We sell small robot kits to hobbyists and schools, and our wheels and turrets need a drive of their own. We want a micro continuous rotation servo, made for us under contract and sold under our brand.

1. Volume is 500,000 a year. It is a cheap product, so cost decides between workable answers.
2. It turns endlessly both ways. At 6 V it reaches 750 degrees a second and stalls at 0.157 N m.
3. It holds or lifts 0.3 kg hung 14.5 mm from the axis for as long as the user wants, indoors, at up to 35 °C.
4. Wheels get blocked. A stall of a few seconds must do no harm.
5. Supply is 4.8 to 6 V, at no more than 0.9 A.
6. A 1500 microsecond pulse, or no pulse, stops it. Longer or shorter pulses set direction and speed. Users should never have to trim it.
7. It fits from behind our chassis panel, output first, through a cut-out of 23.3 x 12.4 mm, with two 2 mm screws at 27.8 mm pitch. The axis lies 5.4 mm from the cut-out's middle, toward the cable end.
8. Behind the panel it stays within 36 x 13.5 mm and 21 mm deep. The output's tip stands no more than 13 mm in front of the panel's rear face.
9. Our wheels push on to a 21-tooth spline, 4.8 mm across, with a central 2 mm screw. Fitting one pushes on the output with 40 N.
10. Include one-, two- and four-armed horns for 0.8 mm link wire, each reaching at least 13 mm, and all screws.
11. The cable is at least 170 mm long, with a three-way plug for 0.64 mm square pins at 2.54 mm pitch.
12. It weighs no more than 11 g without cable, horns and loose screws.
13. The gears should show through a blue body.

The designer's answer:

**What the torque and speed ask of the motor**

A body 13.5 mm wide limits the motor. A round 12 mm can with two 1.1 mm walls needs 14.2 mm, so I take the standard flat-sided 10 x 8 x 12 mm can. It runs at 29,000 rpm at 6 V and stalls at 1.15 mN m and 0.75 A.

750 degrees a second is 125 rpm, so the reduction is about 29,000 / 125 = 232. The train must then be at least 0.157 / (0.00115 x 232) = 59 % efficient. That rules out some layouts.

The hanging load is 0.3 x 9.81 x 0.0145 = 0.043 N m. I design for a lasting 0.05 N m, about a third of stall.

**Fitting 230 : 1 into a body 12 mm wide**

| Choice | Option | Result |
|---|---|---|
| Reduction | Single-start worm | Below 50 % efficient, so under 0.133 N m. Fails |
| | Three spur meshes | 6.1 : 1 each. With wheels of 10 mm the pinion's pitch circle is 1.6 mm, which leaves no wall round a 1.2 mm pin. Fails |
| | **Four spur meshes** | 229.7 : 1, with room for every pinion |
| Board | Behind the motor | About 2 mm deeper, using nearly all of the 21 mm, while the space beside the motor stays empty |
| | **Beside the motor** | Adds no depth |

The motor stands at one end with its shaft toward the output. The gears pass back and forth between two lines: a centre pin 5.6 mm from the motor, and the output line 6.0 mm further on. All wheels are 9.4 to 9.9 mm across.

**Four meshes that get coarser toward the output**

| Mesh | Teeth | Module | Face, mm |
|---|---|---|---|
| Motor pinion to gear 1 | 10 : 46 | 0.2 | 1.0 |
| Gear 1 to gear 2 | 10 : 38 | 0.25 | 1.3 |
| Gear 2 to gear 3 | 8 : 32 | 0.3 | 2.0 |
| Gear 3 to output | 7 : 23 | 0.4 | 3.7 |

At about 88 % per mesh the train is 60 % efficient: 1.15 x 229.7 x 0.6 = 158 mN m. That would just reach the target, but the motor bridge's own resistance of about 0.3 ohm leaves 158 x 8 / 8.3 = 152 mN m, which misses it by 3 %.

The last mesh carries 0.157 / 0.0046 = 34 N. With a form factor near 0.42, its root stress is 34 / (3.7 x 0.4 x 0.42) = 55 MPa, against 65 MPa for acetal. Gear 3 and the output gear are therefore acetal. The three finer gears are nylon, which fills their thin pinions. Nylon swells when damp, so its two meshes have 0.08 mm of backlash instead of 0.04 mm. The case also leaves gears 1 and 2 room to grow by 2 %.

**Two fixed pins instead of turning shafts**

Nothing measures position, so the output needs no sensor below it. Its line can be a plain steel pin that stands still.

The last mesh pushes the centre pin sideways with 34 / cos 25° = 38 N, 7.2 mm above its seat in the deck. Held in the deck alone, the 1.2 mm pin would see about 1,600 MPa. With its top end in the cover it sees 38 x 7.2 x 2.5 / 9.7 = 71 N mm, or about 420 MPa, which hardened steel bears.

The output gear runs on the second pin below and in a 4.88 mm bore of the tower above. That pin is free at its top. It would bend by more than 0.1 mm if it carried the whole tooth load, so the tower bore takes a share.

The 40 N push must not clamp the gears. The floor of the output gear's bore therefore lands on the pin's end, and the push goes straight into the deck. The end is 0.96 mm across inside its chamfer, so the pressure is 55 MPa, against 65 MPa for acetal. The pin's lower end presses as hard on the polycarbonate deck, which yields at about 60 MPa. Both pins are bought at +0/-0.1 mm length, which keeps the output gear's end float within 0.2 mm.

**A deck with a cover on each side**

Gears go in from above, motor and board from below. One piece with a deck between them carries both, and two covers close it. Four 1 x 20 mm screws run from the base into the top cover.

The screws at the motor end pass 0.47 mm from the can. No useful wall fits there, so they lie in channels open to the motor's pocket.

The motor takes 0.12 A running free, so about 0.32 A at 0.05 N m, and 0.32² x 8 ohms is 0.8 W of heat. Once the winding is hot it has about 11 ohms, which makes 1.1 W. I estimate that the can settles 70 to 85 K above the air, so up to 120 °C in a room at 35 °C. The two pieces round it are polycarbonate, which bears about 120 °C for long and so has nothing in hand. The top cover is cooler, and ABS fills its walls, which go down to 0.87 mm beside the wheels. But ABS bears only about 80 °C, and the cover's temperature has yet to be worked out; if it is higher, this piece must be polycarbonate too. Both can be clear blue, the ABS in its transparent grade, MABS. With the can this hot, the case beside it could burn a child's fingers. The chassis must keep them off with a vented guard, and the motor's heat must be tested under it.

**Pieces at 500,000 a year**

| Piece | Material | Process |
|---|---|---|
| Middle case, bottom cover | PC | Injection moulding |
| Top cover | ABS | Injection moulding |
| Pinion, gears 1 and 2, three horns | PA6 | Injection moulding |
| Gear 3, output gear | Acetal | Injection moulding |
| Board | FR4 | Etched in panels, placed, reflowed |
| Label | PET | Die cut |
| Motor, pins, screws, plug, contacts | Steel and others | Bought |

Moulding asks for 0.6° of draft on the case and even walls of about 1.1 mm. Gears 1 to 3 and the output gear are gated in three dimples under the wheel, so that the gate stubs touch nothing. Bores, teeth and pin seats need precision moulds that hold 0.02 mm.

**Board and cable beside the motor**

The board is 11 x 9.5 mm and leans 22°. Its low end lies by the motor's tags, and its high end puts the cable's pads just above the exit. It lies on four ribs of the middle case, and two ledges of the bottom cover hold it there.

The motor bridge is rated at 1.8 A. Reversed at full speed, the motor would briefly draw (6 + 5) / 8 = 1.4 A, so the firmware must first brake it for 0.1 s by shorting it. The rotor alone slows with a time constant of about 17 ms. Even with a load that triples its inertia, only 0.7 V is left after 0.1 s, and the reversal draws (6 + 0.7) / 8 = 0.84 A. A ceramic resonator times the pulses, and the final test stores the neutral point, so there is no trimmer. The three-core cable is 1.2 mm thick and leaves by a 1.0 mm notch, which pinches it. No wire crosses a moving joint.

**Assembly and service**

1. Push the middle case down over the motor with its pinion.
2. Press in both pins, then drop on gears 1, 2, 3 and the output gear, with silicone grease that is safe on PC and ABS.
3. Push the top cover on to its four lugs. They hold it while the case is turned over, once.
4. Solder the wires, lay in the board, close the bottom cover and drive the screws.
5. Store neutral, test, and stick on the label.

The four screws open it again, but at this price it is replaced, not repaired.

**Check against the brief**

| Need | Verdict |
|---|---|
| 500,000 a year, cheap | Processes suit the volume; not costed, so pieces and moulds must be priced before release |
| 750 degrees a second | 757 by ratio, before friction; to be tested |
| 0.157 N m stall | Missed by 3 %, 0.152 by estimate at 60 % efficiency behind the motor bridge. It needs a stronger motor |
| 0.3 kg at 14.5 mm, lasting | Lifting torque met, 0.043 of 0.05 N m; heat and the life of brushes and teeth to be tested. Holding at stop missed, as there is no brake and the load may creep down |
| Stall of a few seconds | To be tested. Protection from a longer stall is missed |
| 0.9 A | Met in a stall, 0.75 A, or 0.75 x 1.19 / 1.15 = 0.78 A with the stronger motor. A sudden reversal at full speed draws 0.84 A by estimate, or 0.87 A with that motor, after 0.1 s of braking; to be tested |
| Pulse control, no trimming | To be tested with its firmware |
| Cut-out and screws | Met; 22.9 x 12.0 mm where it passes, screw holes at 27.8 mm, axis 5.4 mm from the middle toward the cable |
| Room behind the panel | Met by the servo alone; 32.4 x 12.2 mm with label, 18.4 mm deep. Missed with the guard, as the 13.5 mm width leaves it 0.65 mm a side for wall and air. You have to say how much more the chassis can give |
| Output's tip | Met, 11.4 mm |
| Spline, 40 N push | Size met; 55 MPa on the bore's floor and on the deck, to be tested |
| Horns | Met; they reach 14.5, 14.5 and 17 mm, with 1.0 mm holes for the wire. Two mounting screws and a horn screw are included |
| Cable and plug | Met, over 180 mm |
| 11 g | Met, 9.4 g with plug |
| Blue, gears visible | Met |

The weak spots are my trades for size and price. At stall the weakest teeth of the last three meshes have only 10 to 20 % in hand by estimate, and there is no clutch. That is at room temperature. The teeth must also be worked out at the heat of a long lift, with the torque that a hot motor still gives, and made wider if they fall short. Nothing is sure to cut off a long stall, which would overheat the motor. The board must cut the motor off when a stall outlasts a few seconds, also at 4.8 V with a hot motor, and without stopping a lasting lift or taking the stall torque below 0.157 N m. How it tells a stall has to be worked out. At 4.8 V and 120 °C the winding has about 11 ohms, so a stall draws only 0.43 A, against 0.32 A in a lasting lift. A 0.1 ohm shunt to measure this would cost 1.2 % of the stall torque, which is 3 % short already. At stop the bridge only shorts the motor, so a hanging load may creep down. The motor must be bought to resist 43 / 229.7 = 0.19 mN m at rest without current and still reach 29,000 rpm and stall at 1.15 x 157 / 152 = 1.19 mN m, which makes up for the bridge, as neither the stall torque nor the speed has a reserve for added friction. Samples have to show whether a motor of this size can do all three. With the shortest output pin, a damp gear 2 can stand 0.08 mm too high and take some of the 40 N push. The centre pin's upper seat in the ABS sees about 28 / (1.2 x 0.68) = 34 MPa at stall with the shortest pin, so its wear needs a life test.

The model that follows doesn't yet include the stall cut-off, the braking before a reversal, the guard or the motor that holds at rest and stalls at 1.19 mN m. Please don't release the servo before all four are in and tested.

design.py (build123d, millimetres) builds the pieces and their assembly, and ends with product, the parts list, where each made piece names the folder of its shop programs. Its other words: bodies: what moves as one, the first standing still; joins: how the copies of a body hold; joints: a tree, each at 0 in the pose drawn; couples: gears, screws, belts and cables; cables: drawn only; order: each copy with the way it comes from, and how far; show: about six seconds of the product at work; beside: lies by the product; yearly: how many are made in a year; spec: the ratings, loads, sizes and flows of such a product; drives: what moves each axis; tools: tool points with their payload.

FILE: design.py

import math
from collections import namedtuple

from build123d import *


# Case. Its pieces have x along the case toward the lead and z from the base toward the spline.
LENGTH, WIDTH = 22.9, 12.0
LOWER_SEAM, UPPER_SEAM, SHOULDER, TOWER_TOP, SPLINE_TIP = 5.3, 16.0, 22.5, 26.7, 29.8  # heights above the base
MIDDLE_H = UPPER_SEAM - LOWER_SEAM
WALL, CORNER_R, EDGE_R, DRAFT = 1.1, 0.7, 0.2, 0.6
DECK = UPPER_SEAM - WALL  # underside of the gear deck
INSIDE_R, FLOOR_R = 0.4, 0.25  # inside corners
LEAD_IN = 0.15  # chamfer of small bores, pegs and lugs
EAR_SPAN, EAR_T, EAR_R, EAR_RIM = 32.4, 2.4, 0.7, 1.2
EAR_PITCH, EAR_HOLE, EAR_SLOT, EAR_BOSS = 27.8, 2.1, 1.1, 4.0  # 9 g servo mounting pattern, for 2 mm screws
TOWER_D = 11.8
BOSS_D = 5.8
DISH_X, DISH_D, DISH_DEPTH = 4.8, 4.5, 0.4  # dish in the base, round the gate
NOTCH_W, NOTCH_H = 3.8, 1.0  # it pinches the lead against the middle case's rim
LABEL_L, LABEL_W, LABEL_T, LABEL_R = 20.8, 10.4, 0.1, 0.5

# Case screws and the posts that they pass
SCREW_X, SCREW_Y, POST_D = 10.0, 4.6, 2.8
CASE_SCREW_D, CASE_SCREW_L, CASE_HEAD_D, CASE_HEAD_H = 1.0, 20.0, 1.8, 0.6
CASE_SCREW_PITCH, CASE_THREAD_L = 0.3, 5.0
SCREW_HOLE, HEAD_SEAT_D, HEAD_SEAT_H = 1.1, 1.9, 0.7
PILOT_D = 0.8
LUG_D, LUG_H, LUG_GRIP = 3.2, 1.2, 0.04  # the top cover is a push fit on four lugs of the middle case
LUG_ROOM_D = 3.8  # its posts are cut back for them
PEG_D, PEG_H, PEG_PLAY = 1.2, 2.0, 0.02  # two pegs, with the motor's end, locate the bottom cover
PEG_X = LENGTH / 2 - WALL - PEG_D / 2 - PEG_PLAY  # each lies in the corner between the cover's end wall and a post
PEG_Y = SCREW_Y - math.sqrt(((POST_D + PEG_D) / 2 + PEG_PLAY) ** 2 - (SCREW_X - PEG_X) ** 2)

# Gear train, from the motor out, 229.7 : 1 in all. The tips' heights over the pitch circles and the pinion's tooth
# thickness are in modules. The three fine gears are nylon, which fills their thin pinions, and the first two meshes have
# room for it to swell by 2 %. The last two gears are acetal
Mesh = namedtuple("Mesh", "module pinion wheel pressure_angle pinion_tip wheel_tip thickness backlash root_gap")
MESH_1 = Mesh(0.2, 10, 46, 20, 1.3, 0.6, 1.7, 0.08, 0.1)
MESH_2 = Mesh(0.25, 10, 38, 20, 1.3, 0.6, 1.7, 0.08, 0.1)
MESH_3 = Mesh(0.3, 8, 32, 20, 1.25, 0.5, 1.75, 0.04, 0.06)
MESH_4 = Mesh(0.4, 7, 23, 25, 1.15, 0.6, 1.73, 0.04, 0.06)
ROOT_RISE = 0.3  # height of the round roots, in modules
OUTPUT_X = 5.4
PIN_X = OUTPUT_X - MESH_4.module * (MESH_4.pinion + MESH_4.wheel) / 2
MOTOR_X = PIN_X - MESH_1.module * (MESH_1.pinion + MESH_1.wheel) / 2
GEAR_1_Z, GEAR_2_Z, GEAR_3_Z, OUTPUT_Z = 16.2, 17.5, 19.2, 21.5  # undersides above the base
FACE_1, FACE_2, FACE_3, FACE_4 = 1.0, 1.3, 2.0, 3.7
END_PLAY, FIT, GAP = 0.05, 0.05, 0.1  # at a thrust face, beside a guided piece, and where pieces pass
SWELL = 0.02  # share of their radius that the case leaves the nylon wheels to swell
PINION_Z, PINION_CAP = 16.1, 0.6  # the pinion is pressed on until the shaft meets its closed end
GATE_R, GATES, DIMPLE_D, DIMPLE_H = 3.1, 3, 1.3, 0.25  # dimples that sink the gate stubs under each wheel
GEAR_CEILING = OUTPUT_Z + FACE_4 + GAP + END_PLAY

# Pins and plain bearings. Teeth, bores, seats and their centres need precision moulds that hold 0.02
PIN_D, PIN_L, SHAFT_L, PIN_Z = 1.2, 14.0, 12.0, 12.4  # centre pin and output shaft stand equally deep in the deck
PIN_SEAT, PIN_FLATS = 1.21, 1.14  # the seats in the deck have three flats, which crush and grip without splitting the hub
PIN_WINDOW = 0.9  # the centre pin's end shows in the cover, behind a lip that keeps it in
FAST_BORE, SLOW_BORE = 1.25, 1.23  # gears 1 and 2 run freely; the last two run closer, as their play reaches the horn
PIN_HUB_D, THRUST_D, SHAFT_BOSS_D = 3.0, 2.4, 3.6
HUB_DEPTH = DECK - PIN_Z + WALL
PARTITION_H, RIB_T = 5.0, 1.1

# Output: 21-tooth micro servo spline of 4.8, with a pilot for the 2 mm horn screw
SPLINE_D, SPLINE_ROOT, SPLINE_TEETH, SPLINE_L, SPLINE_CHAMFER = 4.8, 4.4, 21, 2.9, 0.3
TOWER_BORE, OUTPUT_SHOULDER_D = 4.88, 6.0
HORN_PILOT_D, HORN_PILOT_DEPTH = 1.6, 3.7
OUTPUT_HUB_D, OUTPUT_RIM_D, OUTPUT_RECESS = 3.0, 5.4, 2.2

# Motor: the standard flat-sided can of the 1012 size
MOTOR_D, MOTOR_FLATS, CAN_L, CAP_L, MOTOR_PLAY = 10.0, 8.0, 11.2, 0.8, 0.04
MOTOR_BOSS_D, MOTOR_BOSS_H, REAR_BOSS_D, REAR_BOSS_H = 4.0, 0.8, 3.0, 0.7
MOTOR_SEAT, MOTOR_END_GAP = 3.98, 0.3  # the boss is tight in the deck, and the base clears a long can
CRUSH_D, CRUSH_L, CRUSH_PITCH, CRUSH_GRIP = 0.8, 4.0, 4.0, 0.08  # ribs that grip the can's flats
MOTOR_SHAFT_D, MOTOR_SHAFT_L, BUSH_D, PINION_BORE = 0.8, 3.0, 0.82, 0.75
CAN_T, MAGNET_BORE, ARMATURE_D, ARMATURE_L, POLE_GAP, COMMUTATOR_D = 0.5, 6.8, 6.4, 7.5, 1.0, 1.8
TAG_Y, TAG_W, TAG_T, TAG_L = 3.5, 1.0, 0.2, 1.2
MOTOR_REAR = DECK - CAN_L - CAP_L
PINION_H = DECK + MOTOR_SHAFT_L + PINION_CAP - PINION_Z

# Board: it leans beside the motor, its eight-pin chip toward the base
BOARD_L, BOARD_W, BOARD_T, BOARD_R = 11.0, 9.5, 0.8, 0.6
BOARD_X, BOARD_Z, BOARD_LEAN = -1.7, 2.8, 22  # low edge of the face that looks to the base
LOW_RIB_X, LOW_RIB_Y, HIGH_RIB_Y = 0.9, 3.7, 3.2  # it lies on four ribs of the middle case
KEY_Y, KEY_T, KEYWAY_W = 4.05, 0.9, 1.4  # two of them key into its edges
LEDGE_X, LEDGE_L, LEDGE_Y, LEDGE_DRAFT = 3.2, 1.5, 4.0, 0.05  # two ledges of the bottom cover hold it there
KEYWAY_X = (OUTPUT_X - BOARD_X + BOARD_T / 2 * math.sin(math.radians(BOARD_LEAN))) / math.cos(math.radians(BOARD_LEAN))
LEAD_PAD_X, MOTOR_PAD_X, MOTOR_PAD_Y = 9.0, 2.1, 3.95  # solder pads on the board
CORE_D, CORE_PITCH, MOTOR_WIRE_D = 1.2, 1.25, 0.7

# Horns
HUB_D, HUB_H, ARM_T, ARM_TIP_D = 7.0, 4.0, 1.6, 4.0
HORN_HOLE, RECESS_D, RECESS_H = 2.5, 4.8, 0.9
SOCKET_H, SOCKET_GRIP = 2.3, 0.04  # the socket is a push fit on the 21-tooth spline
LINK_HOLE, LINK_PITCH, FIRST_LINK = 1.0, 2.0, 4.5
ARM_L, ARM_ROOT_W, ARM_HOLES = 16.2, 5.6, 6
HORN_REACH = FIRST_LINK + (ARM_HOLES - 1) * LINK_PITCH
LONG_ARM_L, LONG_ARM_FIRST, LONG_ARM_HOLES = 18.8, 5.0, 7
SHORT_ARM_L, SHORT_ARM_W, SHORT_ARM_HOLES = 8.4, 3.8, 2

# Loose screws
LOOSE_SCREW_D, LOOSE_ROOT_D, LOOSE_HEAD_D, MOUNT_PITCH, HORN_SCREW_PITCH = 2.0, 1.4, 3.1, 0.8, 0.7
MOUNT_SCREW_L, MOUNT_POINT, MOUNT_HEAD_H, FLANGE_D, FLANGE_T = 8.0, 2.0, 1.5, 4.5, 0.4
HORN_SCREW_L, HORN_HEAD_H = 4.0, 1.3

# Plug: JR servo socket for square pins of 0.64 at 2.54 pitch
PLUG_L, PLUG_W, PLUG_T, PLUG_PITCH = 14.0, 7.9, 2.6, 2.54
PLUG_KEY_L, PLUG_KEY, PLUG_WAY, PLUG_NOSE, PLUG_MOUTH = 9.0, 0.7, 1.7, 0.7, 1.0
WINDOW_X, WINDOW_L, TONGUE_L, TONGUE_W, BARB_H = 3.4, 2.0, 3.2, 1.1, 0.35
CONTACT_W, CONTACT_T, CONTACT_L, CRIMP_L = 1.6, 0.2, 11.5, 3.5

UP = (Align.CENTER, Align.CENTER, Align.MIN)
DOWN = (Align.CENTER, Align.CENTER, Align.MAX)
SLOPE = math.tan(math.radians(DRAFT))
FLARE = MIDDLE_H / 2 * SLOPE  # the middle case has the body's size at half its height, which leaves a full wall beside the motor
CORNERS = [(sx * SCREW_X, sy * SCREW_Y) for sx in (1, -1) for sy in (1, -1)]
LEAD_END_CORNERS, MOTOR_END_CORNERS = CORNERS[:2], CORNERS[2:]
BOARD_PLACE = Pos(BOARD_X, 0, BOARD_Z) * Rot(0, -BOARD_LEAN, 0)


def level(z, down=False):
    return Plane(origin=(0, 0, z), x_dir=(1, 0, 0), z_dir=(0, 0, -1 if down else 1))


def lead_in(d, down=False):
    """Chamfers the mouth of a bore that runs up (or down) from the present locations."""
    Cone(d / 2 + LEAD_IN, d / 2, LEAD_IN, rotation=(180 * down, 0, 0), align=UP, mode=Mode.SUBTRACT)


def room(seam, depth):
    """The inside of a case piece from its seam, between the four corner posts."""
    with BuildPart() as hollow:
        with BuildSketch(seam) as outline:
            Rectangle(LENGTH - 2 * WALL, WIDTH - 2 * WALL)
            with Locations(*CORNERS):
                Circle(POST_D / 2, mode=Mode.SUBTRACT)
            fillet(outline.vertices(), INSIDE_R)
        extrude(amount=depth, taper=DRAFT)
        fillet(hollow.faces().sort_by(Axis(seam.origin, seam.z_dir))[-1].edges(), FLOOR_R)
    return hollow.part


def inside_corners(seam, d, height, oversize=0.0, lead=0.0):
    """What lies inside the walls round the screws, past a seam: the middle case's lugs, or the room for them in the top cover."""
    with BuildPart() as block:
        with BuildSketch(seam):
            Rectangle(LENGTH - 2 * WALL + oversize, WIDTH - 2 * WALL + oversize)
        extrude(amount=height, taper=DRAFT)
        if lead:
            chamfer(block.faces().sort_by(Axis(seam.origin, seam.z_dir))[-1].edges(), lead)
        with BuildSketch(seam):
            with Locations(*CORNERS):
                Circle(d / 2)
        extrude(amount=height, taper=DRAFT, mode=Mode.INTERSECT)
    return block.part


def screw_channels(seam, depth):
    """Beside the motor the screws lie in channels that are open to its pocket, so that no thin web is left"""
    with BuildPart() as channels:
        for x, y in MOTOR_END_CORNERS:
            with BuildSketch(seam):
                SlotCenterPoint(((x + MOTOR_X) / 2, y / 2), (x, y), SCREW_HOLE + GAP / 2 + 2 * depth * SLOPE)
            extrude(amount=depth, taper=DRAFT)
    return channels.part


def motor_outline(play=0.0, flat_play=0.0):
    with BuildSketch() as outline:
        Circle(MOTOR_D / 2 + play)
        Rectangle(MOTOR_FLATS + 2 * flat_play, 2 * MOTOR_D, mode=Mode.INTERSECT)
    return outline.sketch


def tooth_outline(mesh, teeth, addendum, mate_addendum, thickness, first):
    """Involute spur teeth, the first one centred on the angle `first`; the round root clears the mate's tips."""
    alpha, module = math.radians(mesh.pressure_angle), mesh.module
    base = module * teeth / 2 * math.cos(alpha)
    root, tip = module * (teeth / 2 - mate_addendum) - mesh.root_gap, module * (teeth / 2 + addendum)

    def half_angle(r):
        roll = math.acos(min(base / r, 1))
        return math.degrees(thickness / teeth + math.tan(alpha) - alpha - math.tan(roll) + roll)

    def at(r, angle):
        return Vector(r, 0).rotate(Axis.Z, angle)

    foot = root + ROOT_RISE * module
    start = max(base, foot)
    radii = [start + (tip - start) * part for part in (0, 0.15, 0.4, 0.7, 1)]
    pitch = 360 / teeth
    with BuildLine() as tooth:
        for side in (-1, 1):
            flank = [at(r, side * half_angle(r)) for r in radii]
            Spline(flank)
            if foot < base:
                Line(at(foot, side * half_angle(foot)), flank[0])
        ThreePointArc([at(tip, side * half_angle(tip)) for side in (-1, 0, 1)])
        ThreePointArc(at(foot, half_angle(foot)), at(root, pitch / 2), at(foot, pitch - half_angle(foot)))
    with BuildSketch() as outline:
        make_face([edge.rotate(Axis.Z, first + k * pitch) for k in range(teeth) for edge in tooth.edges()])
    return outline.sketch


def wheel_radius(mesh):
    return mesh.module * (mesh.wheel / 2 + mesh.wheel_tip)


def pinion_radius(mesh):
    return mesh.module * (mesh.pinion / 2 + mesh.pinion_tip)


def pinion_outline(mesh, facing):
    """The small gear of a mesh, with a tooth toward its mate."""
    return tooth_outline(mesh, mesh.pinion, mesh.pinion_tip, mesh.wheel_tip, mesh.thickness, facing)


def wheel_outline(mesh, facing):
    """The large gear of a mesh, with a gap toward its mate."""
    thickness = math.pi - mesh.thickness - mesh.backlash / mesh.module
    return tooth_outline(mesh, mesh.wheel, mesh.wheel_tip, mesh.pinion_tip, thickness, facing + 180 / mesh.wheel)


def gate_dimples():
    with PolarLocations(GATE_R, GATES):
        Cone(DIMPLE_D / 2, DIMPLE_D / 2 - GAP, DIMPLE_H, align=UP, mode=Mode.SUBTRACT)


def spline_outline(play=0.0):
    step = 360 / SPLINE_TEETH
    tooth = [(SPLINE_ROOT, -0.42), (SPLINE_D, -0.14), (SPLINE_D, 0.14), (SPLINE_ROOT, 0.42)]
    with BuildSketch() as outline:
        Polygon([Vector((d + play) / 2, 0).rotate(Axis.Z, (k + part) * step) for k in range(SPLINE_TEETH) for d, part in tooth], align=None)
    return outline.sketch


def board_height(x):
    """Height of the board's lower face above the base."""
    return BOARD_Z + (x - BOARD_X) * math.tan(math.radians(BOARD_LEAN))


def make_bottom_cover():
    rim, pocket = level(LOWER_SEAM, down=True), LOWER_SEAM - MOTOR_REAR + MOTOR_END_GAP
    with BuildPart() as cover:
        with BuildSketch(rim):
            RectangleRounded(LENGTH, WIDTH, CORNER_R)
        extrude(amount=LOWER_SEAM, taper=DRAFT)
        fillet(cover.edges().group_by(Axis.Z)[0], EDGE_R)
        add(room(rim, LOWER_SEAM - WALL), mode=Mode.SUBTRACT)
        # The dish in the base rises as a dome inside
        for z, mode in ((WALL, Mode.ADD), (0, Mode.SUBTRACT)):
            with BuildSketch(Plane.XZ):
                with BuildLine():
                    Polyline((DISH_X, z + DISH_DEPTH), (DISH_X, z), (DISH_X + DISH_D / 2, z))
                    TangentArc((DISH_X, z + DISH_DEPTH), (DISH_X + DISH_D / 2, z), tangent=(1, 0))
                make_face()
            revolve(axis=Axis((DISH_X, 0, 0), (0, 0, 1)), mode=mode)
        # Room for the motor's end, and the pad that backs it
        with BuildSketch(rim):
            with Locations((MOTOR_X, 0)):
                add(motor_outline(GAP, GAP))
        extrude(amount=pocket, taper=DRAFT, mode=Mode.SUBTRACT)
        add(screw_channels(rim, pocket), mode=Mode.SUBTRACT)
        with BuildSketch(level(WALL)):
            with Locations((MOTOR_X, 0)):
                Circle(THRUST_D / 2)
        extrude(amount=MOTOR_REAR - REAR_BOSS_H - MOTOR_END_GAP - WALL, taper=DRAFT)
        # Sloping ledges hold the board's edges against the ribs of the middle case
        low, high = LEDGE_X - LEDGE_L / 2, LEDGE_X + LEDGE_L / 2
        for side in (1, -1):
            with BuildSketch(Plane.XZ.offset(side * LEDGE_Y)):
                Polygon((low - LEDGE_DRAFT, WALL), (high + LEDGE_DRAFT, WALL), *[(x, board_height(x)) for x in (high, low)], align=None)
            extrude(amount=side * (WIDTH / 2 - WALL / 2 - LEDGE_Y))
        # Notch for the lead
        with Locations(((LENGTH - WALL) / 2, 0, LOWER_SEAM)):
            Box(2 * WALL, NOTCH_W, NOTCH_H, align=DOWN, mode=Mode.SUBTRACT)
        with Locations(*CORNERS):
            Cylinder(SCREW_HOLE / 2, LOWER_SEAM, align=UP, mode=Mode.SUBTRACT)
        # The screw heads lie in recesses that are open to the corners
        with BuildSketch():
            with GridLocations(LENGTH, WIDTH, 2, 2):
                RectangleRounded(LENGTH - 2 * SCREW_X + HEAD_SEAT_D, WIDTH - 2 * SCREW_Y + HEAD_SEAT_D, HEAD_SEAT_D / 2)
        extrude(amount=HEAD_SEAT_H, mode=Mode.SUBTRACT)
    return cover.part


def board_seat(under_deck):
    """Four wall ribs of the middle case that end on the board's slope; the high pair goes on as keys"""
    in_wall = WIDTH / 2 - WALL / 2
    with BuildPart() as keys:
        with BuildSketch():
            with Locations((OUTPUT_X, (in_wall + KEY_Y) / 2), (OUTPUT_X, -(in_wall + KEY_Y) / 2)):
                SlotOverall(in_wall - KEY_Y, KEY_T, rotation=90)
        extrude(amount=board_height(OUTPUT_X) + 2 * BOARD_T - LOWER_SEAM)
        chamfer(keys.edges().group_by(Axis.Z)[0], LEAD_IN)
    with BuildPart() as seat:
        with BuildSketch(under_deck):
            for x, y in ((LOW_RIB_X, LOW_RIB_Y), (OUTPUT_X, HIGH_RIB_Y)):
                with Locations((x, (in_wall + y) / 2), (x, -(in_wall + y) / 2)):
                    Rectangle(RIB_T + GAP, in_wall - y)
        extrude(amount=DECK - BOARD_Z, taper=DRAFT)
        split(bisect_by=Plane(Pos(0, 0, -LOWER_SEAM) * BOARD_PLACE).offset(BOARD_T))
        with Locations((0, WIDTH / 2, 0), (0, -WIDTH / 2, 0)):
            Box(LENGTH, 2 * (WALL + GAP), LOWER_SEAM, align=DOWN, mode=Mode.SUBTRACT)
        add(keys.part)
    return seat.part


def make_middle_case():
    deck = DECK - LOWER_SEAM
    under_deck, lean = level(deck, down=True), deck * SLOPE
    with BuildPart() as case:
        with BuildSketch():
            RectangleRounded(LENGTH + 2 * FLARE, WIDTH + 2 * FLARE, CORNER_R)
        extrude(amount=MIDDLE_H, taper=DRAFT)
        add(room(Plane.XY, deck), mode=Mode.SUBTRACT)
        add(inside_corners(level(MIDDLE_H), LUG_D, LUG_H, LUG_GRIP, LEAD_IN))
        # The pegs stand on shoulders of the two posts beside the lead
        margin = PEG_D / 2 + FIT + lean
        with BuildSketch(under_deck):
            with Locations((PEG_X - margin, PEG_Y - margin)):
                RectangleRounded(2 * margin + WALL / 2, SCREW_Y - PEG_Y + margin, INSIDE_R, align=(Align.MIN, Align.MIN))
            mirror(about=Plane.XZ)
        extrude(amount=deck, taper=DRAFT)
        with Locations((PEG_X, PEG_Y), (PEG_X, -PEG_Y)):
            Cylinder(PEG_D / 2, PEG_H, align=DOWN)
        chamfer(case.edges().group_by(Axis.Z)[0], LEAD_IN)
        # The long screw holes widen from the middle to both ends
        half = MIDDLE_H / 2 + LUG_H
        with Locations(*[Pos(x, y, MIDDLE_H / 2) * Rot(flip, 0, 0) for x, y in LEAD_END_CORNERS for flip in (0, 180)]):
            Cone(SCREW_HOLE / 2, SCREW_HOLE / 2 + half * SLOPE, half, align=UP, mode=Mode.SUBTRACT)
        with Locations(*[(x, y, deck) for x, y in MOTOR_END_CORNERS]):
            Cylinder(SCREW_HOLE / 2, WALL + LUG_H, align=UP, mode=Mode.SUBTRACT)
        # Motor pocket: hollows in the side walls, a partition against one flat, and a seat for the boss
        with BuildSketch():
            with Locations((MOTOR_X, 0)):
                add(motor_outline(MOTOR_PLAY + lean, GAP + lean))
        extrude(amount=deck, taper=DRAFT, mode=Mode.SUBTRACT)
        add(screw_channels(Plane.XY, deck), mode=Mode.SUBTRACT)
        with BuildSketch(under_deck):
            with Locations((MOTOR_X + MOTOR_FLATS / 2 + MOTOR_PLAY + WALL / 2, 0)):
                Rectangle(WALL, WIDTH - WALL)
        extrude(amount=PARTITION_H, taper=DRAFT)
        with Locations((MOTOR_X, 0, deck)):
            Cylinder(MOTOR_SEAT / 2, WALL, align=UP, mode=Mode.SUBTRACT)
            lead_in(MOTOR_SEAT)
        # Crush ribs on both flats, each with a ramp
        with Locations((MOTOR_X, 0, deck - CRUSH_L)):
            with GridLocations(MOTOR_FLATS - CRUSH_GRIP + CRUSH_D, CRUSH_PITCH, 2, 2):
                Cylinder(CRUSH_D / 2, CRUSH_L, align=UP)
                Cone(CRUSH_D / 8, CRUSH_D / 2, CRUSH_D, align=DOWN)
        # Hubs of the centre pin and the output shaft, tied to each other and to the walls
        with BuildSketch(under_deck):
            with Locations((PIN_X, 0)):
                SlotOverall(PIN_HUB_D + WALL, PIN_HUB_D, rotation=90)
            with Locations((OUTPUT_X, 0)):
                Circle(PIN_HUB_D / 2)
        extrude(amount=HUB_DEPTH, taper=DRAFT)
        for x, length, width in ((OUTPUT_X, RIB_T, WIDTH - WALL), ((PIN_X + OUTPUT_X) / 2, OUTPUT_X - PIN_X, RIB_T)):
            with BuildSketch(under_deck):
                with Locations((x, 0)):
                    Rectangle(length, width)
            extrude(amount=HUB_DEPTH, taper=DRAFT)
        add(board_seat(under_deck))
        # Thrust pads of gears 1 and 2; the high one is cut back round gear 1
        with BuildSketch(level(MIDDLE_H)):
            with Locations((OUTPUT_X, 0)):
                Circle(SHAFT_BOSS_D / 2)
            with Locations((PIN_X, 0)):
                Circle(wheel_radius(MESH_1) * (1 + SWELL) + FIT, mode=Mode.SUBTRACT)
        extrude(amount=GEAR_2_Z - END_PLAY - UPPER_SEAM, taper=DRAFT)
        with Locations((PIN_X, 0, MIDDLE_H)):
            Cylinder(THRUST_D / 2, GEAR_1_Z - END_PLAY - UPPER_SEAM, align=UP)
        for x, top in ((PIN_X, GEAR_1_Z - END_PLAY), (OUTPUT_X, GEAR_2_Z - END_PLAY)):
            with BuildSketch(level(PIN_Z - LOWER_SEAM)):
                with Locations((x, 0)):
                    Circle(PIN_SEAT / 2)
                    RegularPolygon(PIN_FLATS / 2, 3, major_radius=False, mode=Mode.INTERSECT)
            extrude(amount=top - PIN_Z, mode=Mode.SUBTRACT)
            with Locations((x, 0, top - LOWER_SEAM)):
                lead_in(PIN_FLATS, down=True)
    return case.part


def make_top_cover():
    height, tower, ceiling = SHOULDER - UPPER_SEAM, TOWER_TOP - UPPER_SEAM, GEAR_CEILING - UPPER_SEAM
    ears = [(side * EAR_PITCH / 2, 0) for side in (1, -1)]
    with BuildPart() as cover:
        with BuildSketch():
            RectangleRounded(LENGTH, WIDTH, CORNER_R)
        extrude(amount=height, taper=DRAFT)
        fillet(cover.edges().group_by(Axis.Z)[-1], EDGE_R)
        with BuildSketch():
            RectangleRounded(EAR_SPAN, WIDTH, EAR_R)
        extrude(amount=EAR_T, taper=DRAFT)
        # Tower over the output gear, and the boss over the last pinion
        for x, d in ((OUTPUT_X, TOWER_D), (PIN_X, BOSS_D)):
            with Locations((x, 0, height - WALL / 2)):
                Cone(d / 2, d / 2 - (tower - height + WALL / 2) * SLOPE, tower - height + WALL / 2, align=UP)
        fillet(cover.edges().group_by(Axis.Z)[-1], EDGE_R)
        # Gear room, with hollows in its walls round the wheels
        add(room(Plane.XY, height - WALL), mode=Mode.SUBTRACT)
        add(inside_corners(Plane.XY, LUG_ROOM_D, LUG_H + GAP), mode=Mode.SUBTRACT)
        for x, r, top in ((PIN_X, wheel_radius(MESH_3) + GAP, height - WALL),
                          (OUTPUT_X, wheel_radius(MESH_2) * (1 + SWELL) + GAP, GEAR_3_Z - UPPER_SEAM),
                          (PIN_X, pinion_radius(MESH_4) + GAP, ceiling),
                          (OUTPUT_X, wheel_radius(MESH_4) + GAP, ceiling)):
            with Locations((x, 0)):
                Cone(r + top * SLOPE, r, top, align=UP, mode=Mode.SUBTRACT)
        with Locations(*CORNERS):
            Cylinder(SCREW_HOLE / 2, LUG_H + 2 * GAP, align=UP, mode=Mode.SUBTRACT)
            Cylinder(PILOT_D / 2, height - WALL, align=UP, mode=Mode.SUBTRACT)
        # Bearing of the output gear, and the centre pin's seat with its window
        for x, d, top in ((OUTPUT_X, TOWER_BORE, TOWER_TOP), (PIN_X, PIN_SEAT, PIN_Z + PIN_L + GAP), (PIN_X, PIN_WINDOW, TOWER_TOP)):
            with Locations((x, 0, ceiling)):
                Cylinder(d / 2, top - GEAR_CEILING, align=UP, mode=Mode.SUBTRACT)
                lead_in(d)
        # The ears are hollow underneath, round a boss at the slotted hole
        with BuildSketch():
            RectangleRounded(EAR_SPAN - 2 * EAR_RIM, WIDTH - 2 * EAR_RIM, EAR_R / 2)
            Rectangle(LENGTH, WIDTH, mode=Mode.SUBTRACT)
            Rectangle(EAR_SPAN, EAR_HOLE, mode=Mode.SUBTRACT)
            with Locations(*ears):
                Circle(EAR_BOSS / 2, mode=Mode.SUBTRACT)
        extrude(amount=EAR_T - EAR_RIM, mode=Mode.SUBTRACT)
        with BuildSketch():
            with Locations(*ears):
                Circle(EAR_HOLE / 2)
            with Locations((EAR_SPAN / 2, 0), (-EAR_SPAN / 2, 0)):
                Rectangle(EAR_SPAN - EAR_PITCH, EAR_SLOT)
        extrude(amount=EAR_T, mode=Mode.SUBTRACT)
    return cover.part


def make_label():
    with BuildPart() as label:
        with BuildSketch():
            RectangleRounded(LABEL_L, LABEL_W, LABEL_R)
        extrude(amount=LABEL_T)
    return label.part


def compound_gear(wheel, face, pinion, height, bore):
    """A wheel with a pinion on top, free on a pin."""
    with BuildPart() as gear:
        extrude(wheel, amount=face, dir=(0, 0, 1))
        extrude(Pos(0, 0, face) * pinion, amount=height - face, dir=(0, 0, 1))
        Cylinder(bore / 2, height, align=UP, mode=Mode.SUBTRACT)
        lead_in(bore)
        gate_dimples()
    return gear.part


def make_pinion():
    with BuildPart() as pinion:
        extrude(pinion_outline(MESH_1, 0), amount=PINION_H, dir=(0, 0, 1))
        Cylinder(PINION_BORE / 2, PINION_H - PINION_CAP, align=UP, mode=Mode.SUBTRACT)
        lead_in(PINION_BORE)
    return pinion.part


def make_gear_1():
    return compound_gear(wheel_outline(MESH_1, 180), FACE_1, pinion_outline(MESH_2, 0), GEAR_3_Z - GEAR_1_Z - END_PLAY, FAST_BORE)


def make_gear_2():
    return compound_gear(wheel_outline(MESH_2, 180), FACE_2, pinion_outline(MESH_3, 180), OUTPUT_Z - GEAR_2_Z - GAP, FAST_BORE)


def make_gear_3():
    return compound_gear(wheel_outline(MESH_3, 0), FACE_3, pinion_outline(MESH_4, 0), GEAR_CEILING - GEAR_3_Z - END_PLAY, SLOW_BORE)


def make_output_gear():
    height = SPLINE_TIP - OUTPUT_Z
    with BuildPart() as gear:
        extrude(wheel_outline(MESH_4, 180), amount=FACE_4, dir=(0, 0, 1))
        Cylinder(OUTPUT_SHOULDER_D / 2, GEAR_CEILING - END_PLAY - OUTPUT_Z, align=UP)
        Cylinder(SPLINE_D / 2, height - SPLINE_L, align=UP)
        extrude(Pos(0, 0, height - SPLINE_L) * spline_outline(), amount=SPLINE_L, dir=(0, 0, 1))
        with BuildSketch(Plane.XZ):
            # Lead-in of the spline
            Polygon((SPLINE_D / 2 - SPLINE_CHAMFER, height), (SPLINE_D / 2 + SPLINE_CHAMFER, height - 2 * SPLINE_CHAMFER), (SPLINE_D / 2 + SPLINE_CHAMFER, height), align=None)
            # The wheel is cored out from below
            Polygon((OUTPUT_HUB_D / 2, 0), (OUTPUT_RIM_D / 2, 0), (OUTPUT_RIM_D / 2 - 0.1, OUTPUT_RECESS), (OUTPUT_HUB_D / 2 + 0.1, OUTPUT_RECESS), align=None)
        revolve(axis=Axis.Z, mode=Mode.SUBTRACT)
        gate_dimples()
        # The bore's floor runs on the shaft's end, which takes a push on the spline to the deck
        Cylinder(SLOW_BORE / 2, PIN_Z + SHAFT_L + END_PLAY - OUTPUT_Z, align=UP, mode=Mode.SUBTRACT)
        lead_in(SLOW_BORE)
        with Locations((0, 0, height)):
            Cylinder(HORN_PILOT_D / 2, HORN_PILOT_DEPTH, align=DOWN, mode=Mode.SUBTRACT)
            lead_in(HORN_PILOT_D, down=True)
    return gear.part


def steel_pin(length):
    with BuildPart() as pin:
        Cylinder(PIN_D / 2, length, align=UP)
        chamfer(pin.edges().filter_by(GeomType.CIRCLE), PIN_D / 10)
    return pin.part


def make_output_shaft():
    """Fixed axle of gear 2 and the output gear"""
    return steel_pin(SHAFT_L)


def make_centre_pin():
    return steel_pin(PIN_L)


def make_motor_can():
    """The can with its two magnets and the front bush."""
    with BuildPart() as can:
        extrude(motor_outline(), amount=CAN_L, dir=(0, 0, -1))
        fillet(can.edges().group_by(Axis.Z)[-1], 0.4)
        Cylinder(MOTOR_BOSS_D / 2, MOTOR_BOSS_H, align=UP)
        chamfer(can.edges().group_by(Axis.Z)[-1], LEAD_IN)
        Cylinder(BUSH_D / 2, 2 * CAN_L, mode=Mode.SUBTRACT)
        with Locations((0, 0, -CAN_T)):
            Cylinder(MAGNET_BORE / 2, CAN_L, align=DOWN, mode=Mode.SUBTRACT)
    return can.part


def make_motor_cap():
    """Brush holder with the rear bush and two solder tags."""
    with BuildPart() as cap:
        extrude(motor_outline(), amount=CAP_L, dir=(0, 0, 1))
        Cylinder(REAR_BOSS_D / 2, REAR_BOSS_H, align=DOWN)
        Cylinder(BUSH_D / 2, CAP_L, align=UP, mode=Mode.SUBTRACT)
        with Locations((0, TAG_Y), (0, -TAG_Y)):
            Box(TAG_W, TAG_T, TAG_L, align=DOWN)
    return cap.part


def make_motor_rotor():
    """The shaft with its wound three-pole armature and commutator."""
    with BuildPart() as rotor:
        with Locations((0, 0, MOTOR_SHAFT_L)):
            Cylinder(MOTOR_SHAFT_D / 2, MOTOR_SHAFT_L + CAN_L + CAP_L - FIT, align=DOWN)
        chamfer(rotor.edges().filter_by(GeomType.CIRCLE), 0.1)
        with Locations((0, 0, -CAN_T - FIT)):
            Cylinder(COMMUTATOR_D / 2, CAN_L - CAN_T - 2 * FIT, align=DOWN)
        with BuildSketch(level(-2 * CAN_T, down=True)):
            Circle(ARMATURE_D / 2)
            with PolarLocations(ARMATURE_D / 2, 3):
                Rectangle(ARMATURE_D - 2 * COMMUTATOR_D, POLE_GAP, mode=Mode.SUBTRACT)
        extrude(amount=ARMATURE_L)
    return rotor.part


def make_board():
    with BuildPart() as board:
        with BuildSketch():
            RectangleRounded(BOARD_L, BOARD_W, BOARD_R, align=(Align.MIN, Align.CENTER))
            with Locations((KEYWAY_X, BOARD_W / 2), (KEYWAY_X, -BOARD_W / 2)):
                SlotOverall(BOARD_W - 2 * (KEY_Y - GAP), KEYWAY_W, rotation=90, mode=Mode.SUBTRACT)
        extrude(amount=BOARD_T)
    return board.part


def horn(arms):
    """A splined hub with flat arms; each is (angle, length, width at the hub, width at the tip, first hole, holes)."""
    with BuildPart() as part:
        Cylinder(HUB_D / 2, HUB_H - ARM_T, align=UP)
        fillet(part.edges().group_by(Axis.Z)[0], EDGE_R)
        with BuildSketch(level(HUB_H - ARM_T)):
            Circle(HUB_D / 2)
            for angle, length, root, tip, first, holes in arms:
                centre = length - tip / 2
                lean = math.asin((root - tip) / 2 / centre)
                sides = [(x + w / 2 * math.sin(lean), w / 2 * math.cos(lean)) for x, w in ((0, root), (centre, tip))]
                with Locations(Rot(0, 0, angle)):
                    Polygon(*[(x, -y) for x, y in sides], *sides[::-1], align=None)
                    with Locations((centre, 0)):
                        Circle(tip / 2)
                    with Locations(*[(first + k * LINK_PITCH, 0) for k in range(holes)]):
                        Circle(LINK_HOLE / 2, mode=Mode.SUBTRACT)
        extrude(amount=ARM_T)
        extrude(spline_outline(-SOCKET_GRIP), amount=SOCKET_H, dir=(0, 0, 1), mode=Mode.SUBTRACT)
        Cone(SPLINE_D / 2 + LEAD_IN, SPLINE_ROOT / 2 - LEAD_IN, SPLINE_CHAMFER + EDGE_R, align=UP, mode=Mode.SUBTRACT)
        with Locations((0, 0, HUB_H)):
            CounterBoreHole(HORN_HOLE / 2, RECESS_D / 2, RECESS_H)
    return part.part


def make_single_horn():
    return horn([(0, ARM_L, ARM_ROOT_W, ARM_TIP_D, FIRST_LINK, ARM_HOLES)])


def make_double_horn():
    return horn([(angle, ARM_L, ARM_ROOT_W, ARM_TIP_D, FIRST_LINK, ARM_HOLES) for angle in (0, 180)])


def make_cross_horn():
    return horn([
        (0, LONG_ARM_L, HUB_D, ARM_TIP_D, LONG_ARM_FIRST, LONG_ARM_HOLES),
        (180, ARM_L, HUB_D, ARM_TIP_D, FIRST_LINK, ARM_HOLES),
        *[(angle, SHORT_ARM_L, SHORT_ARM_W, SHORT_ARM_W, FIRST_LINK, SHORT_ARM_HOLES) for angle in (90, 270)]])


def pan_screw(d, length, point, tip_d, head_d, head_h, flange_d=0.0):
    """A cross-recessed pan-head screw for plastics."""
    with BuildPart() as screw:
        with BuildSketch(Plane.XZ):
            with BuildLine():
                Polyline((0, head_h), (0, -length), (tip_d / 2, -length), (d / 2, point - length), (d / 2, 0), (head_d / 2, 0), (head_d / 2, head_h / 2))
                ThreePointArc((head_d / 2, head_h / 2), (0.4 * head_d, 0.82 * head_h), (head_d / 4, head_h))
                Line((head_d / 4, head_h), (0, head_h))
            make_face()
        revolve(axis=Axis.Z)
        if flange_d:
            Cylinder(flange_d / 2, FLANGE_T, align=UP)
        for plane in (Plane.XZ, Plane.YZ):
            with BuildSketch(plane):
                Polygon((-0.1 * head_d, head_h / 4), (0.1 * head_d, head_h / 4), (0.3 * head_d, head_h), (-0.3 * head_d, head_h), align=None)
            extrude(amount=0.07 * head_d, both=True, mode=Mode.SUBTRACT)
    return screw.part


def tapping_screw(blank, length, pitch):
    """The coarse thread shows on the loose screws: its groove is cut one turn at a time."""
    outer, root = LOOSE_SCREW_D / 2 + 0.05, LOOSE_ROOT_D / 2
    with BuildPart() as groove:
        with BuildSketch(Plane.XZ):
            Polygon((root, -0.2 * pitch), (outer, -0.46 * pitch), (outer, 0.46 * pitch), (root, 0.2 * pitch), align=None)
        sweep(path=Edge.make_helix(pitch, pitch, root), is_frenet=True)
    with BuildPart() as screw:
        add(blank)
        for turn in range(int(length / pitch)):
            with Locations((0, 0, -(turn + 1.6) * pitch)):
                add(groove.part, mode=Mode.SUBTRACT)
    return screw.part


def make_case_screw():
    return pan_screw(CASE_SCREW_D, CASE_SCREW_L, 0.4, 0.6, CASE_HEAD_D, CASE_HEAD_H)


def make_mounting_screw():
    blank = pan_screw(LOOSE_SCREW_D, MOUNT_SCREW_L, MOUNT_POINT, 0.3, LOOSE_HEAD_D, MOUNT_HEAD_H, FLANGE_D)
    return tapping_screw(blank, MOUNT_SCREW_L, MOUNT_PITCH)


def make_horn_screw():
    blank = pan_screw(LOOSE_SCREW_D, HORN_SCREW_L, 0.3, 1.6, LOOSE_HEAD_D, HORN_HEAD_H)
    return tapping_screw(blank, HORN_SCREW_L, HORN_SCREW_PITCH)


def make_plug_housing():
    """x runs from the nose to the wires, and the latch tongues are on top."""
    along = (Align.MIN, Align.CENTER, Align.CENTER)
    with BuildPart() as housing:
        Box(PLUG_L, PLUG_W, PLUG_T, align=along)
        # Two bevels key it in the receiver
        with Locations(*[Pos(0, side * PLUG_W / 2, -PLUG_T / 2) * Rot(45, 0, 0) for side in (1, -1)]):
            Box(PLUG_KEY_L, PLUG_KEY * math.sqrt(2), PLUG_KEY * math.sqrt(2), align=along, mode=Mode.SUBTRACT)
        with GridLocations(0, PLUG_PITCH, 1, 3):
            Box(PLUG_NOSE, PLUG_MOUTH, PLUG_MOUTH, align=along, mode=Mode.SUBTRACT)
            with Locations((PLUG_NOSE, 0)):
                Box(PLUG_L, PLUG_WAY, PLUG_WAY, align=along, mode=Mode.SUBTRACT)
            with Locations((WINDOW_X, 0, PLUG_T / 2)):
                Box(WINDOW_L + TONGUE_L, PLUG_WAY, PLUG_T / 2, align=along, mode=Mode.SUBTRACT)
        tip, root, roof = WINDOW_X + WINDOW_L, WINDOW_X + WINDOW_L + TONGUE_L, PLUG_WAY / 2
        for way in (-1, 0, 1):
            with BuildSketch(Plane.XZ.offset(way * PLUG_PITCH)):
                Polygon((tip, roof - BARB_H), (tip + 0.3, roof - BARB_H), (tip + 1.5, roof), (root, roof), (root, PLUG_T / 2), (tip, PLUG_T / 2), align=None)
            extrude(amount=TONGUE_W / 2, both=True)
    return housing.part


def make_plug_contact():
    along = (Align.MIN, Align.CENTER, Align.CENTER)
    box_l, inside = WINDOW_X + WINDOW_L - PLUG_NOSE - 2 * FIT, CONTACT_W - 2 * CONTACT_T
    with BuildPart() as contact:
        Box(CONTACT_L, CONTACT_W, CONTACT_W, align=along)
        fillet(contact.edges().filter_by(Axis.X), CONTACT_T)
        Box(CONTACT_L, inside, inside, align=along, mode=Mode.SUBTRACT)
        with Locations((box_l, 0, CONTACT_W / 2)):
            Box(CONTACT_L - CRIMP_L - box_l, CONTACT_W, CONTACT_W, align=along, mode=Mode.SUBTRACT)
    return contact.part


SERVO = Plane(origin=(0, 0, WIDTH / 2 + FLARE), x_dir=(0, -1, 0), z_dir=(1, 0, 0)).location
LABEL_PLACE = Pos(0, -WIDTH / 2, LOWER_SEAM + MIDDLE_H / 2) * Rot(90 - DRAFT, 0, 0)
PLUG_TURN = Rot(0, 0, 201) * Rot(0, -16, 0) * Rot(-40, 0, 0)
PLUG_PLACE = Pos(26.9, -44.9, -(PLUG_TURN * Pos(0, PLUG_W / 2 - PLUG_KEY, -PLUG_T / 2)).position.Z) * PLUG_TURN


def on_servo(x, y, z):
    return SERVO * Pos(x, y, z)


def point(place, x=0.0, y=0.0, z=0.0):
    return [round(v, 3) for v in (place * Pos(x, y, z)).position]


def direction(place, x, y, z):
    return [round(v, 3) for v in (place * Pos(x, y, z)).position - place.position]


def laid(x, y, turn, piece):
    return Pos(x, y, -(turn * piece).bounding_box().min.Z) * turn


# The lead's loop: points of the orange core, and how far the ribbon leans from upright there
LOOP = [
    (3.4, -14.4, 7.2, 0), (0.3, -21.7, 6.4, 0), (-1.1, -31.1, 4.5, 0), (1.8, -40.6, 3.2, 0), (7.6, -48.3, 3.1, 0),
    (15.5, -53.0, 3.1, 0), (24.4, -52.7, 3.1, 0), (30.3, -47.1, 3.1, 0), (32.1, -38.4, 3.1, 0), (28.5, -27.8, 3.1, 0),
    (21.2, -20.1, 3.1, 0), (11.0, -15.0, 3.1, 0), (2.5, -14.0, 3.1, 0), (-6.4, -17.6, 3.1, 0), (-12.3, -25.1, 3.6, 0),
    (-13.5, -35.6, 4.9, 0), (-9.3, -44.2, 6.4, 5), (-1.2, -50.2, 7.2, 15), (7.1, -51.6, 7.5, 30)]


def lead_core(k, finish):
    """Core k of the flat lead (0 is the signal), from its pad through the notch and round the loop to its contact."""
    y = (k - 1) * CORE_PITCH
    spots = []
    for before, (px, py, pz, lean), after in zip([LOOP[0], *LOOP], LOOP, [*LOOP[1:], LOOP[-1]]):
        run = Vector(after[0] - before[0], after[1] - before[1]).normalized()
        down = Vector(run.Y, -run.X, 0) * math.sin(math.radians(lean)) - Vector(0, 0, math.cos(math.radians(lean)))
        spots.append(Vector(px, py, pz) + down * k * CORE_PITCH)
    notch = Vector(point(SERVO, (LENGTH - WALL) / 2, y, LOWER_SEAM - NOTCH_H / 2))
    entry = Vector(point(PLUG_PLACE, PLUG_L, (k - 1) * PLUG_PITCH))
    ends = [notch, *spots, entry]
    inward = direction(PLUG_PLACE, -1, 0, 0)
    return {"d": CORE_D, "finish": finish, "through": [
        ["case", point(SERVO * BOARD_PLACE, LEAD_PAD_X - 0.8, y, -CORE_D / 2), direction(SERVO, 1, 0, -0.1)],
        ["case", list(notch), direction(SERVO, 1, 0, 0)],
        *[["case", [round(v, 2) for v in b], [round(v, 3) for v in (b - a).normalized() + (c - b).normalized()]] for a, b, c in zip(ends, spots, ends[2:])],
        ["case", list(entry), inward],
        ["case", point(PLUG_PLACE, PLUG_NOSE + CONTACT_L - CRIMP_L / 2, (k - 1) * PLUG_PITCH), inward]]}


def motor_wire(side, finish):
    tag = point(SERVO, MOTOR_X, side * (TAG_Y + (TAG_T + MOTOR_WIRE_D) / 2), MOTOR_REAR - TAG_L * 0.7)
    pad = point(SERVO * BOARD_PLACE, MOTOR_PAD_X, side * MOTOR_PAD_Y, -MOTOR_WIRE_D / 2)
    return {"d": MOTOR_WIRE_D, "finish": finish, "through": [["case", tag, direction(SERVO, 1, 0, 0)], ["case", pad, direction(SERVO * BOARD_PLACE, 1, 0, 0)]]}

if __name__ == "__main__":
    case_screw, mounting_screw, horn_screw, contact = make_case_screw(), make_mounting_screw(), make_horn_screw(), make_plug_contact()
    single_horn, double_horn, cross_horn = make_single_horn(), make_double_horn(), make_cross_horn()
    assembly = Compound(children=[
        on_servo(0, 0, LOWER_SEAM) * make_middle_case(),  # Middle case-1
        on_servo(0, 0, 0) * make_bottom_cover(),  # Bottom cover-1
        on_servo(0, 0, UPPER_SEAM) * make_top_cover(),  # Top cover-1
        *[on_servo(x, y, HEAD_SEAT_H) * Rot(180, 0, 0) * case_screw for x, y in CORNERS],  # Case screw
        SERVO * LABEL_PLACE * make_label(),  # Label-1
        on_servo(MOTOR_X, 0, DECK) * make_motor_can(),  # Motor can-1
        on_servo(MOTOR_X, 0, MOTOR_REAR) * make_motor_cap(),  # Motor cap-1
        on_servo(MOTOR_X, 0, DECK) * make_motor_rotor(),  # Motor rotor-1
        on_servo(MOTOR_X, 0, PINION_Z) * make_pinion(),  # Pinion-1
        on_servo(PIN_X, 0, PIN_Z) * make_centre_pin(),  # Centre pin-1
        on_servo(OUTPUT_X, 0, PIN_Z) * make_output_shaft(),  # Output shaft-1
        on_servo(PIN_X, 0, GEAR_1_Z) * make_gear_1(),  # Gear 1-1
        on_servo(OUTPUT_X, 0, GEAR_2_Z) * make_gear_2(),  # Gear 2-1
        on_servo(PIN_X, 0, GEAR_3_Z) * make_gear_3(),  # Gear 3-1
        on_servo(OUTPUT_X, 0, OUTPUT_Z) * make_output_gear(),  # Output gear-1
        SERVO * BOARD_PLACE * make_board(),  # Board-1
        PLUG_PLACE * make_plug_housing(),  # Plug housing-1
        *[PLUG_PLACE * Pos(PLUG_NOSE + FIT, way * PLUG_PITCH, 0) * contact for way in (-1, 0, 1)],  # Plug contact
        laid(46.6, -23.2, Rot(0, 0, -110) * Rot(0, 10, 0), single_horn) * single_horn,  # Single horn-1
        laid(48.7, -15.2, Rot(0, 0, 3.5) * Rot(180, 0, 0), double_horn) * double_horn,  # Double horn-1
        laid(58.2, -34.2, Rot(0, 0, 105), cross_horn) * cross_horn,  # Cross horn-1
        laid(31.3, -18.5, Rot(0, 0, 154) * Rot(0, 77, 0), mounting_screw) * mounting_screw,  # Mounting screw-1
        laid(38.8, -32.6, Rot(0, 0, 7) * Rot(0, 103, 0), mounting_screw) * mounting_screw,  # Mounting screw-2
        laid(39.2, -41.5, Rot(0, 0, 184) * Rot(0, 81, 0), horn_screw) * horn_screw,  # Horn screw-1
    ])

CLEAR_BLUE, WHITE = "clear #0814d0 plastic", "#f2f0f2 plastic"
MOTOR = "brushed DC motor 1012, 10 x 8 x 12, shaft 0.8, 6 V, 29000 rpm, stall 0.75 A and 1.15 mN m"
PLUG = "JR servo socket, 3 ways, 2.54 mm, 3 A"
ALONG, BACK = [1, 0, 0], [-1, 0, 0]
STALL_TORQUE, TOP_SPEED = 0.157, 750  # N m and degrees a second at 6 V


def spindle(name, x, z):
    return {"name": name, "type": "hinge", "on": "case", "moves": name, "at": point(SERVO, x, 0, z), "axis": ALONG}


product = {
    "name": "Micro continuous-rotation servo",
    "yearly": 500000,
    "pieces": {
        # The two pieces round the motor are polycarbonate, which bears its heat; all three have the same tint
        "Middle case": {"folder": "middle_case", "material": "PC", "finish": CLEAR_BLUE},
        "Bottom cover": {"folder": "bottom_cover", "material": "PC", "finish": CLEAR_BLUE},
        "Top cover": {"folder": "top_cover", "material": "ABS", "finish": CLEAR_BLUE},
        "Label": {"folder": "label", "material": "PET", "finish": "#34323f plastic"},
        "Pinion": {"folder": "pinion", "material": "PA6", "finish": WHITE},
        "Gear 1": {"folder": "gear_1", "material": "PA6", "finish": WHITE},
        "Gear 2": {"folder": "gear_2", "material": "PA6", "finish": WHITE},
        "Gear 3": {"folder": "gear_3", "material": "acetal (POM)", "finish": WHITE},
        "Output gear": {"folder": "output_gear", "material": "acetal (POM)", "finish": WHITE},
        "Board": {"folder": "board", "material": "FR4", "finish": "green plastic"},
        "Single horn": {"folder": "single_horn", "material": "PA6", "finish": WHITE},
        "Double horn": {"folder": "double_horn", "material": "PA6", "finish": WHITE},
        "Cross horn": {"folder": "cross_horn", "material": "PA6", "finish": WHITE},
        "Centre pin": {"bought": "hardened and ground steel pin 1.2 x 14, length +0/-0.1", "material": "steel", "finish": "steel", "grams": 0.12},
        "Output shaft": {"bought": "hardened and ground steel pin 1.2 x 12, length +0/-0.1", "material": "steel", "finish": "steel", "grams": 0.11},
        "Motor can": {"bought": MOTOR, "material": "steel", "finish": "zinc steel", "grams": 2.1},
        "Motor cap": {"bought": MOTOR, "material": "PA6", "finish": "black plastic", "grams": 0.2},
        "Motor rotor": {"bought": MOTOR, "material": "steel", "finish": "steel", "grams": 1.1},
        "Plug housing": {"bought": PLUG, "material": "PA6", "finish": "black plastic", "grams": 0.2},
        "Plug contact": {"bought": PLUG, "material": "phosphor bronze", "finish": "gold", "grams": 0.07},
        "Case screw": {"bought": "pan-head thread-forming screw PA 1 x 20", "material": "steel", "finish": "nickel", "grams": 0.12,
                       "threads": [{"male": True, "d": CASE_SCREW_D, "pitch": -CASE_SCREW_PITCH, "from": [0, 0, CASE_THREAD_L - CASE_SCREW_L], "to": [0, 0, -CASE_SCREW_L]}]},
        "Mounting screw": {"bought": "washer-head tapping screw PWA 2 x 8", "material": "steel", "finish": "nickel", "grams": 0.22},
        "Horn screw": {"bought": "pan-head tapping screw PB 2 x 4", "material": "steel", "finish": "nickel", "grams": 0.13},
    },
    "bodies": {
        "case": ["Middle case-1"],
        "output": ["Output gear-1"],
        "gear 3": ["Gear 3-1"],
        "gear 2": ["Gear 2-1"],
        "gear 1": ["Gear 1-1"],
        "rotor": ["Motor rotor-1", "Pinion-1"],
    },
    # The board is keyed in the middle case and held by the bottom cover.
    "joins": [
        ["Pinion-1", "Motor rotor-1", "press"],
        ["Motor can-1", "Middle case-1", "press"],
        ["Centre pin-1", "Middle case-1", "press"],
        ["Output shaft-1", "Middle case-1", "press"],
        ["Top cover-1", "Middle case-1", "press"],
        ["Label-1", "Middle case-1", "glue"],  # its own adhesive backing
    ],
    "joints": [
        spindle("output", OUTPUT_X, TOWER_TOP - WALL / 2),
        spindle("gear 3", PIN_X, GEAR_3_Z + FACE_3 / 2),
        spindle("gear 2", OUTPUT_X, GEAR_2_Z + FACE_2 / 2),
        spindle("gear 1", PIN_X, GEAR_1_Z + FACE_1 / 2),
        spindle("rotor", MOTOR_X, DECK),
    ],
    # Teeth, pins and the output bearing run in a film of silicone grease, safe on PC and ABS, which is no piece here
    # The motor drives the train; the ratios are stated from the output back to it.
    "couples": [
        {"follows": "gear 3", "drive": "output", "ratio": -MESH_4.wheel / MESH_4.pinion, "between": ["Gear 3-1", "Output gear-1"]},
        {"follows": "gear 2", "drive": "gear 3", "ratio": -MESH_3.wheel / MESH_3.pinion, "between": ["Gear 2-1", "Gear 3-1"]},
        {"follows": "gear 1", "drive": "gear 2", "ratio": -MESH_2.wheel / MESH_2.pinion, "between": ["Gear 1-1", "Gear 2-1"]},
        {"follows": "rotor", "drive": "gear 1", "ratio": -MESH_1.wheel / MESH_1.pinion, "between": ["Pinion-1", "Gear 1-1"]},
    ],
    "drives": [{"joint": "output", "by": ["Motor can-1", "Motor rotor-1"], "rated": 0.05, "peak": STALL_TORQUE, "speed": TOP_SPEED, "brake": False}],
    "tools": [{"on": "Output gear-1", "at": point(SERVO, OUTPUT_X + HORN_REACH, 0, SPLINE_TIP + ARM_T / 2), "payload_kg": 0.3}],
    # Supply: 4.8 to 6 V from the receiver on the red core, back on the brown one; 0.12 A free, 0.75 A stalled.
    # Logic: 3.3 V, 5 mA, from the regulator U2 to the controller U1 and the bridge's inputs.
    # Signal: pulses of 500 to 2500 us on the orange core, through R1 to U1; 1500 us, or no pulse, stops the motor.
    # U1 times them by the resonator Y1. The final test sends 1500 us and U1 stores its count as neutral,
    # which then drifts by 3 us in a dead band of 5 us each way. Its firmware is left out here
    # Motor: bridge U3 (1.8 A, with its own dead time and cut-outs for current and heat), through the red and the black wire.
    # At the stop command U3 brakes the motor by shorting it. There is no encoder, holding brake or stop button.
    "cables": [
        lead_core(0, "#f47b35 plastic"),
        lead_core(1, "#cf2020 plastic"),
        lead_core(2, "#6a2c22 plastic"),
        motor_wire(-1, "#cf2020 plastic"),
        motor_wire(1, "black plastic"),
    ],
    # The middle case is pushed down over the motor and stays deck up until the top cover grips it.
    # It is then turned over once, for the board, the bottom cover and the screws.
    "order": [
        {"put": ["Middle case-1"]},
        {"group": "motor", "steps": [
            {"put": ["Motor can-1", "Motor cap-1", "Motor rotor-1"]},
            {"put": ["Pinion-1"], "from": ALONG, "travel": 5}]},
        {"put": ["@motor"], "from": BACK, "travel": 18},
        {"put": ["Centre pin-1", "Output shaft-1"], "from": ALONG, "travel": 15},
        {"put": ["Gear 1-1"], "from": ALONG, "travel": 14},
        {"put": ["Gear 2-1"], "from": ALONG, "travel": 14},
        {"put": ["Gear 3-1"], "from": ALONG, "travel": 12},
        {"put": ["Output gear-1"], "from": ALONG, "travel": 10},
        {"put": ["Top cover-1"], "from": ALONG, "travel": 18},
        {"put": ["Plug housing-1", "Plug contact-1", "Plug contact-2", "Plug contact-3"], "from": [0, 0, 1], "travel": 15},
        {"put": ["Board-1"], "from": BACK, "travel": 12},
        {"put": ["Bottom cover-1"], "from": BACK, "travel": 10},
        {"put": [f"Case screw-{k}" for k in (1, 2, 3, 4)], "from": BACK, "travel": 24},
        {"put": ["Label-1"], "from": [0, 0, 1], "travel": 8},
        {"put": ["Double horn-1", "Single horn-1"], "from": [0, 0, 1], "travel": 15},
        {"put": ["Cross horn-1"], "from": [0, 0, 1], "travel": 15},
        {"put": ["Mounting screw-1", "Mounting screw-2", "Horn screw-1"], "from": [0, 0, 1], "travel": 15},
    ],
    "beside": ["Single horn-1", "Double horn-1", "Cross horn-1", "Mounting screw-1", "Mounting screw-2", "Horn screw-1"],
    "show": [
        {"move": {"output": 90}, "seconds": 1.5},
        {"move": {"output": 720}, "seconds": 1, "steady": True},
        {"move": {"output": 720}, "seconds": 0.4},
        {"move": {"output": -360}, "seconds": 1.6, "steady": True},
        {"move": {"output": 0}, "seconds": 1.5},
    ],
    "spec": {"grams": 9.4, "volts": 6, "watts": 4.5, "loads": [
        {"joint": "output", "newton_metres": STALL_TORQUE},
        {"on": "Output gear-1", "newtons": 40, "way": BACK, "at": point(SERVO, OUTPUT_X, 0, SPLINE_TIP)}]},
}
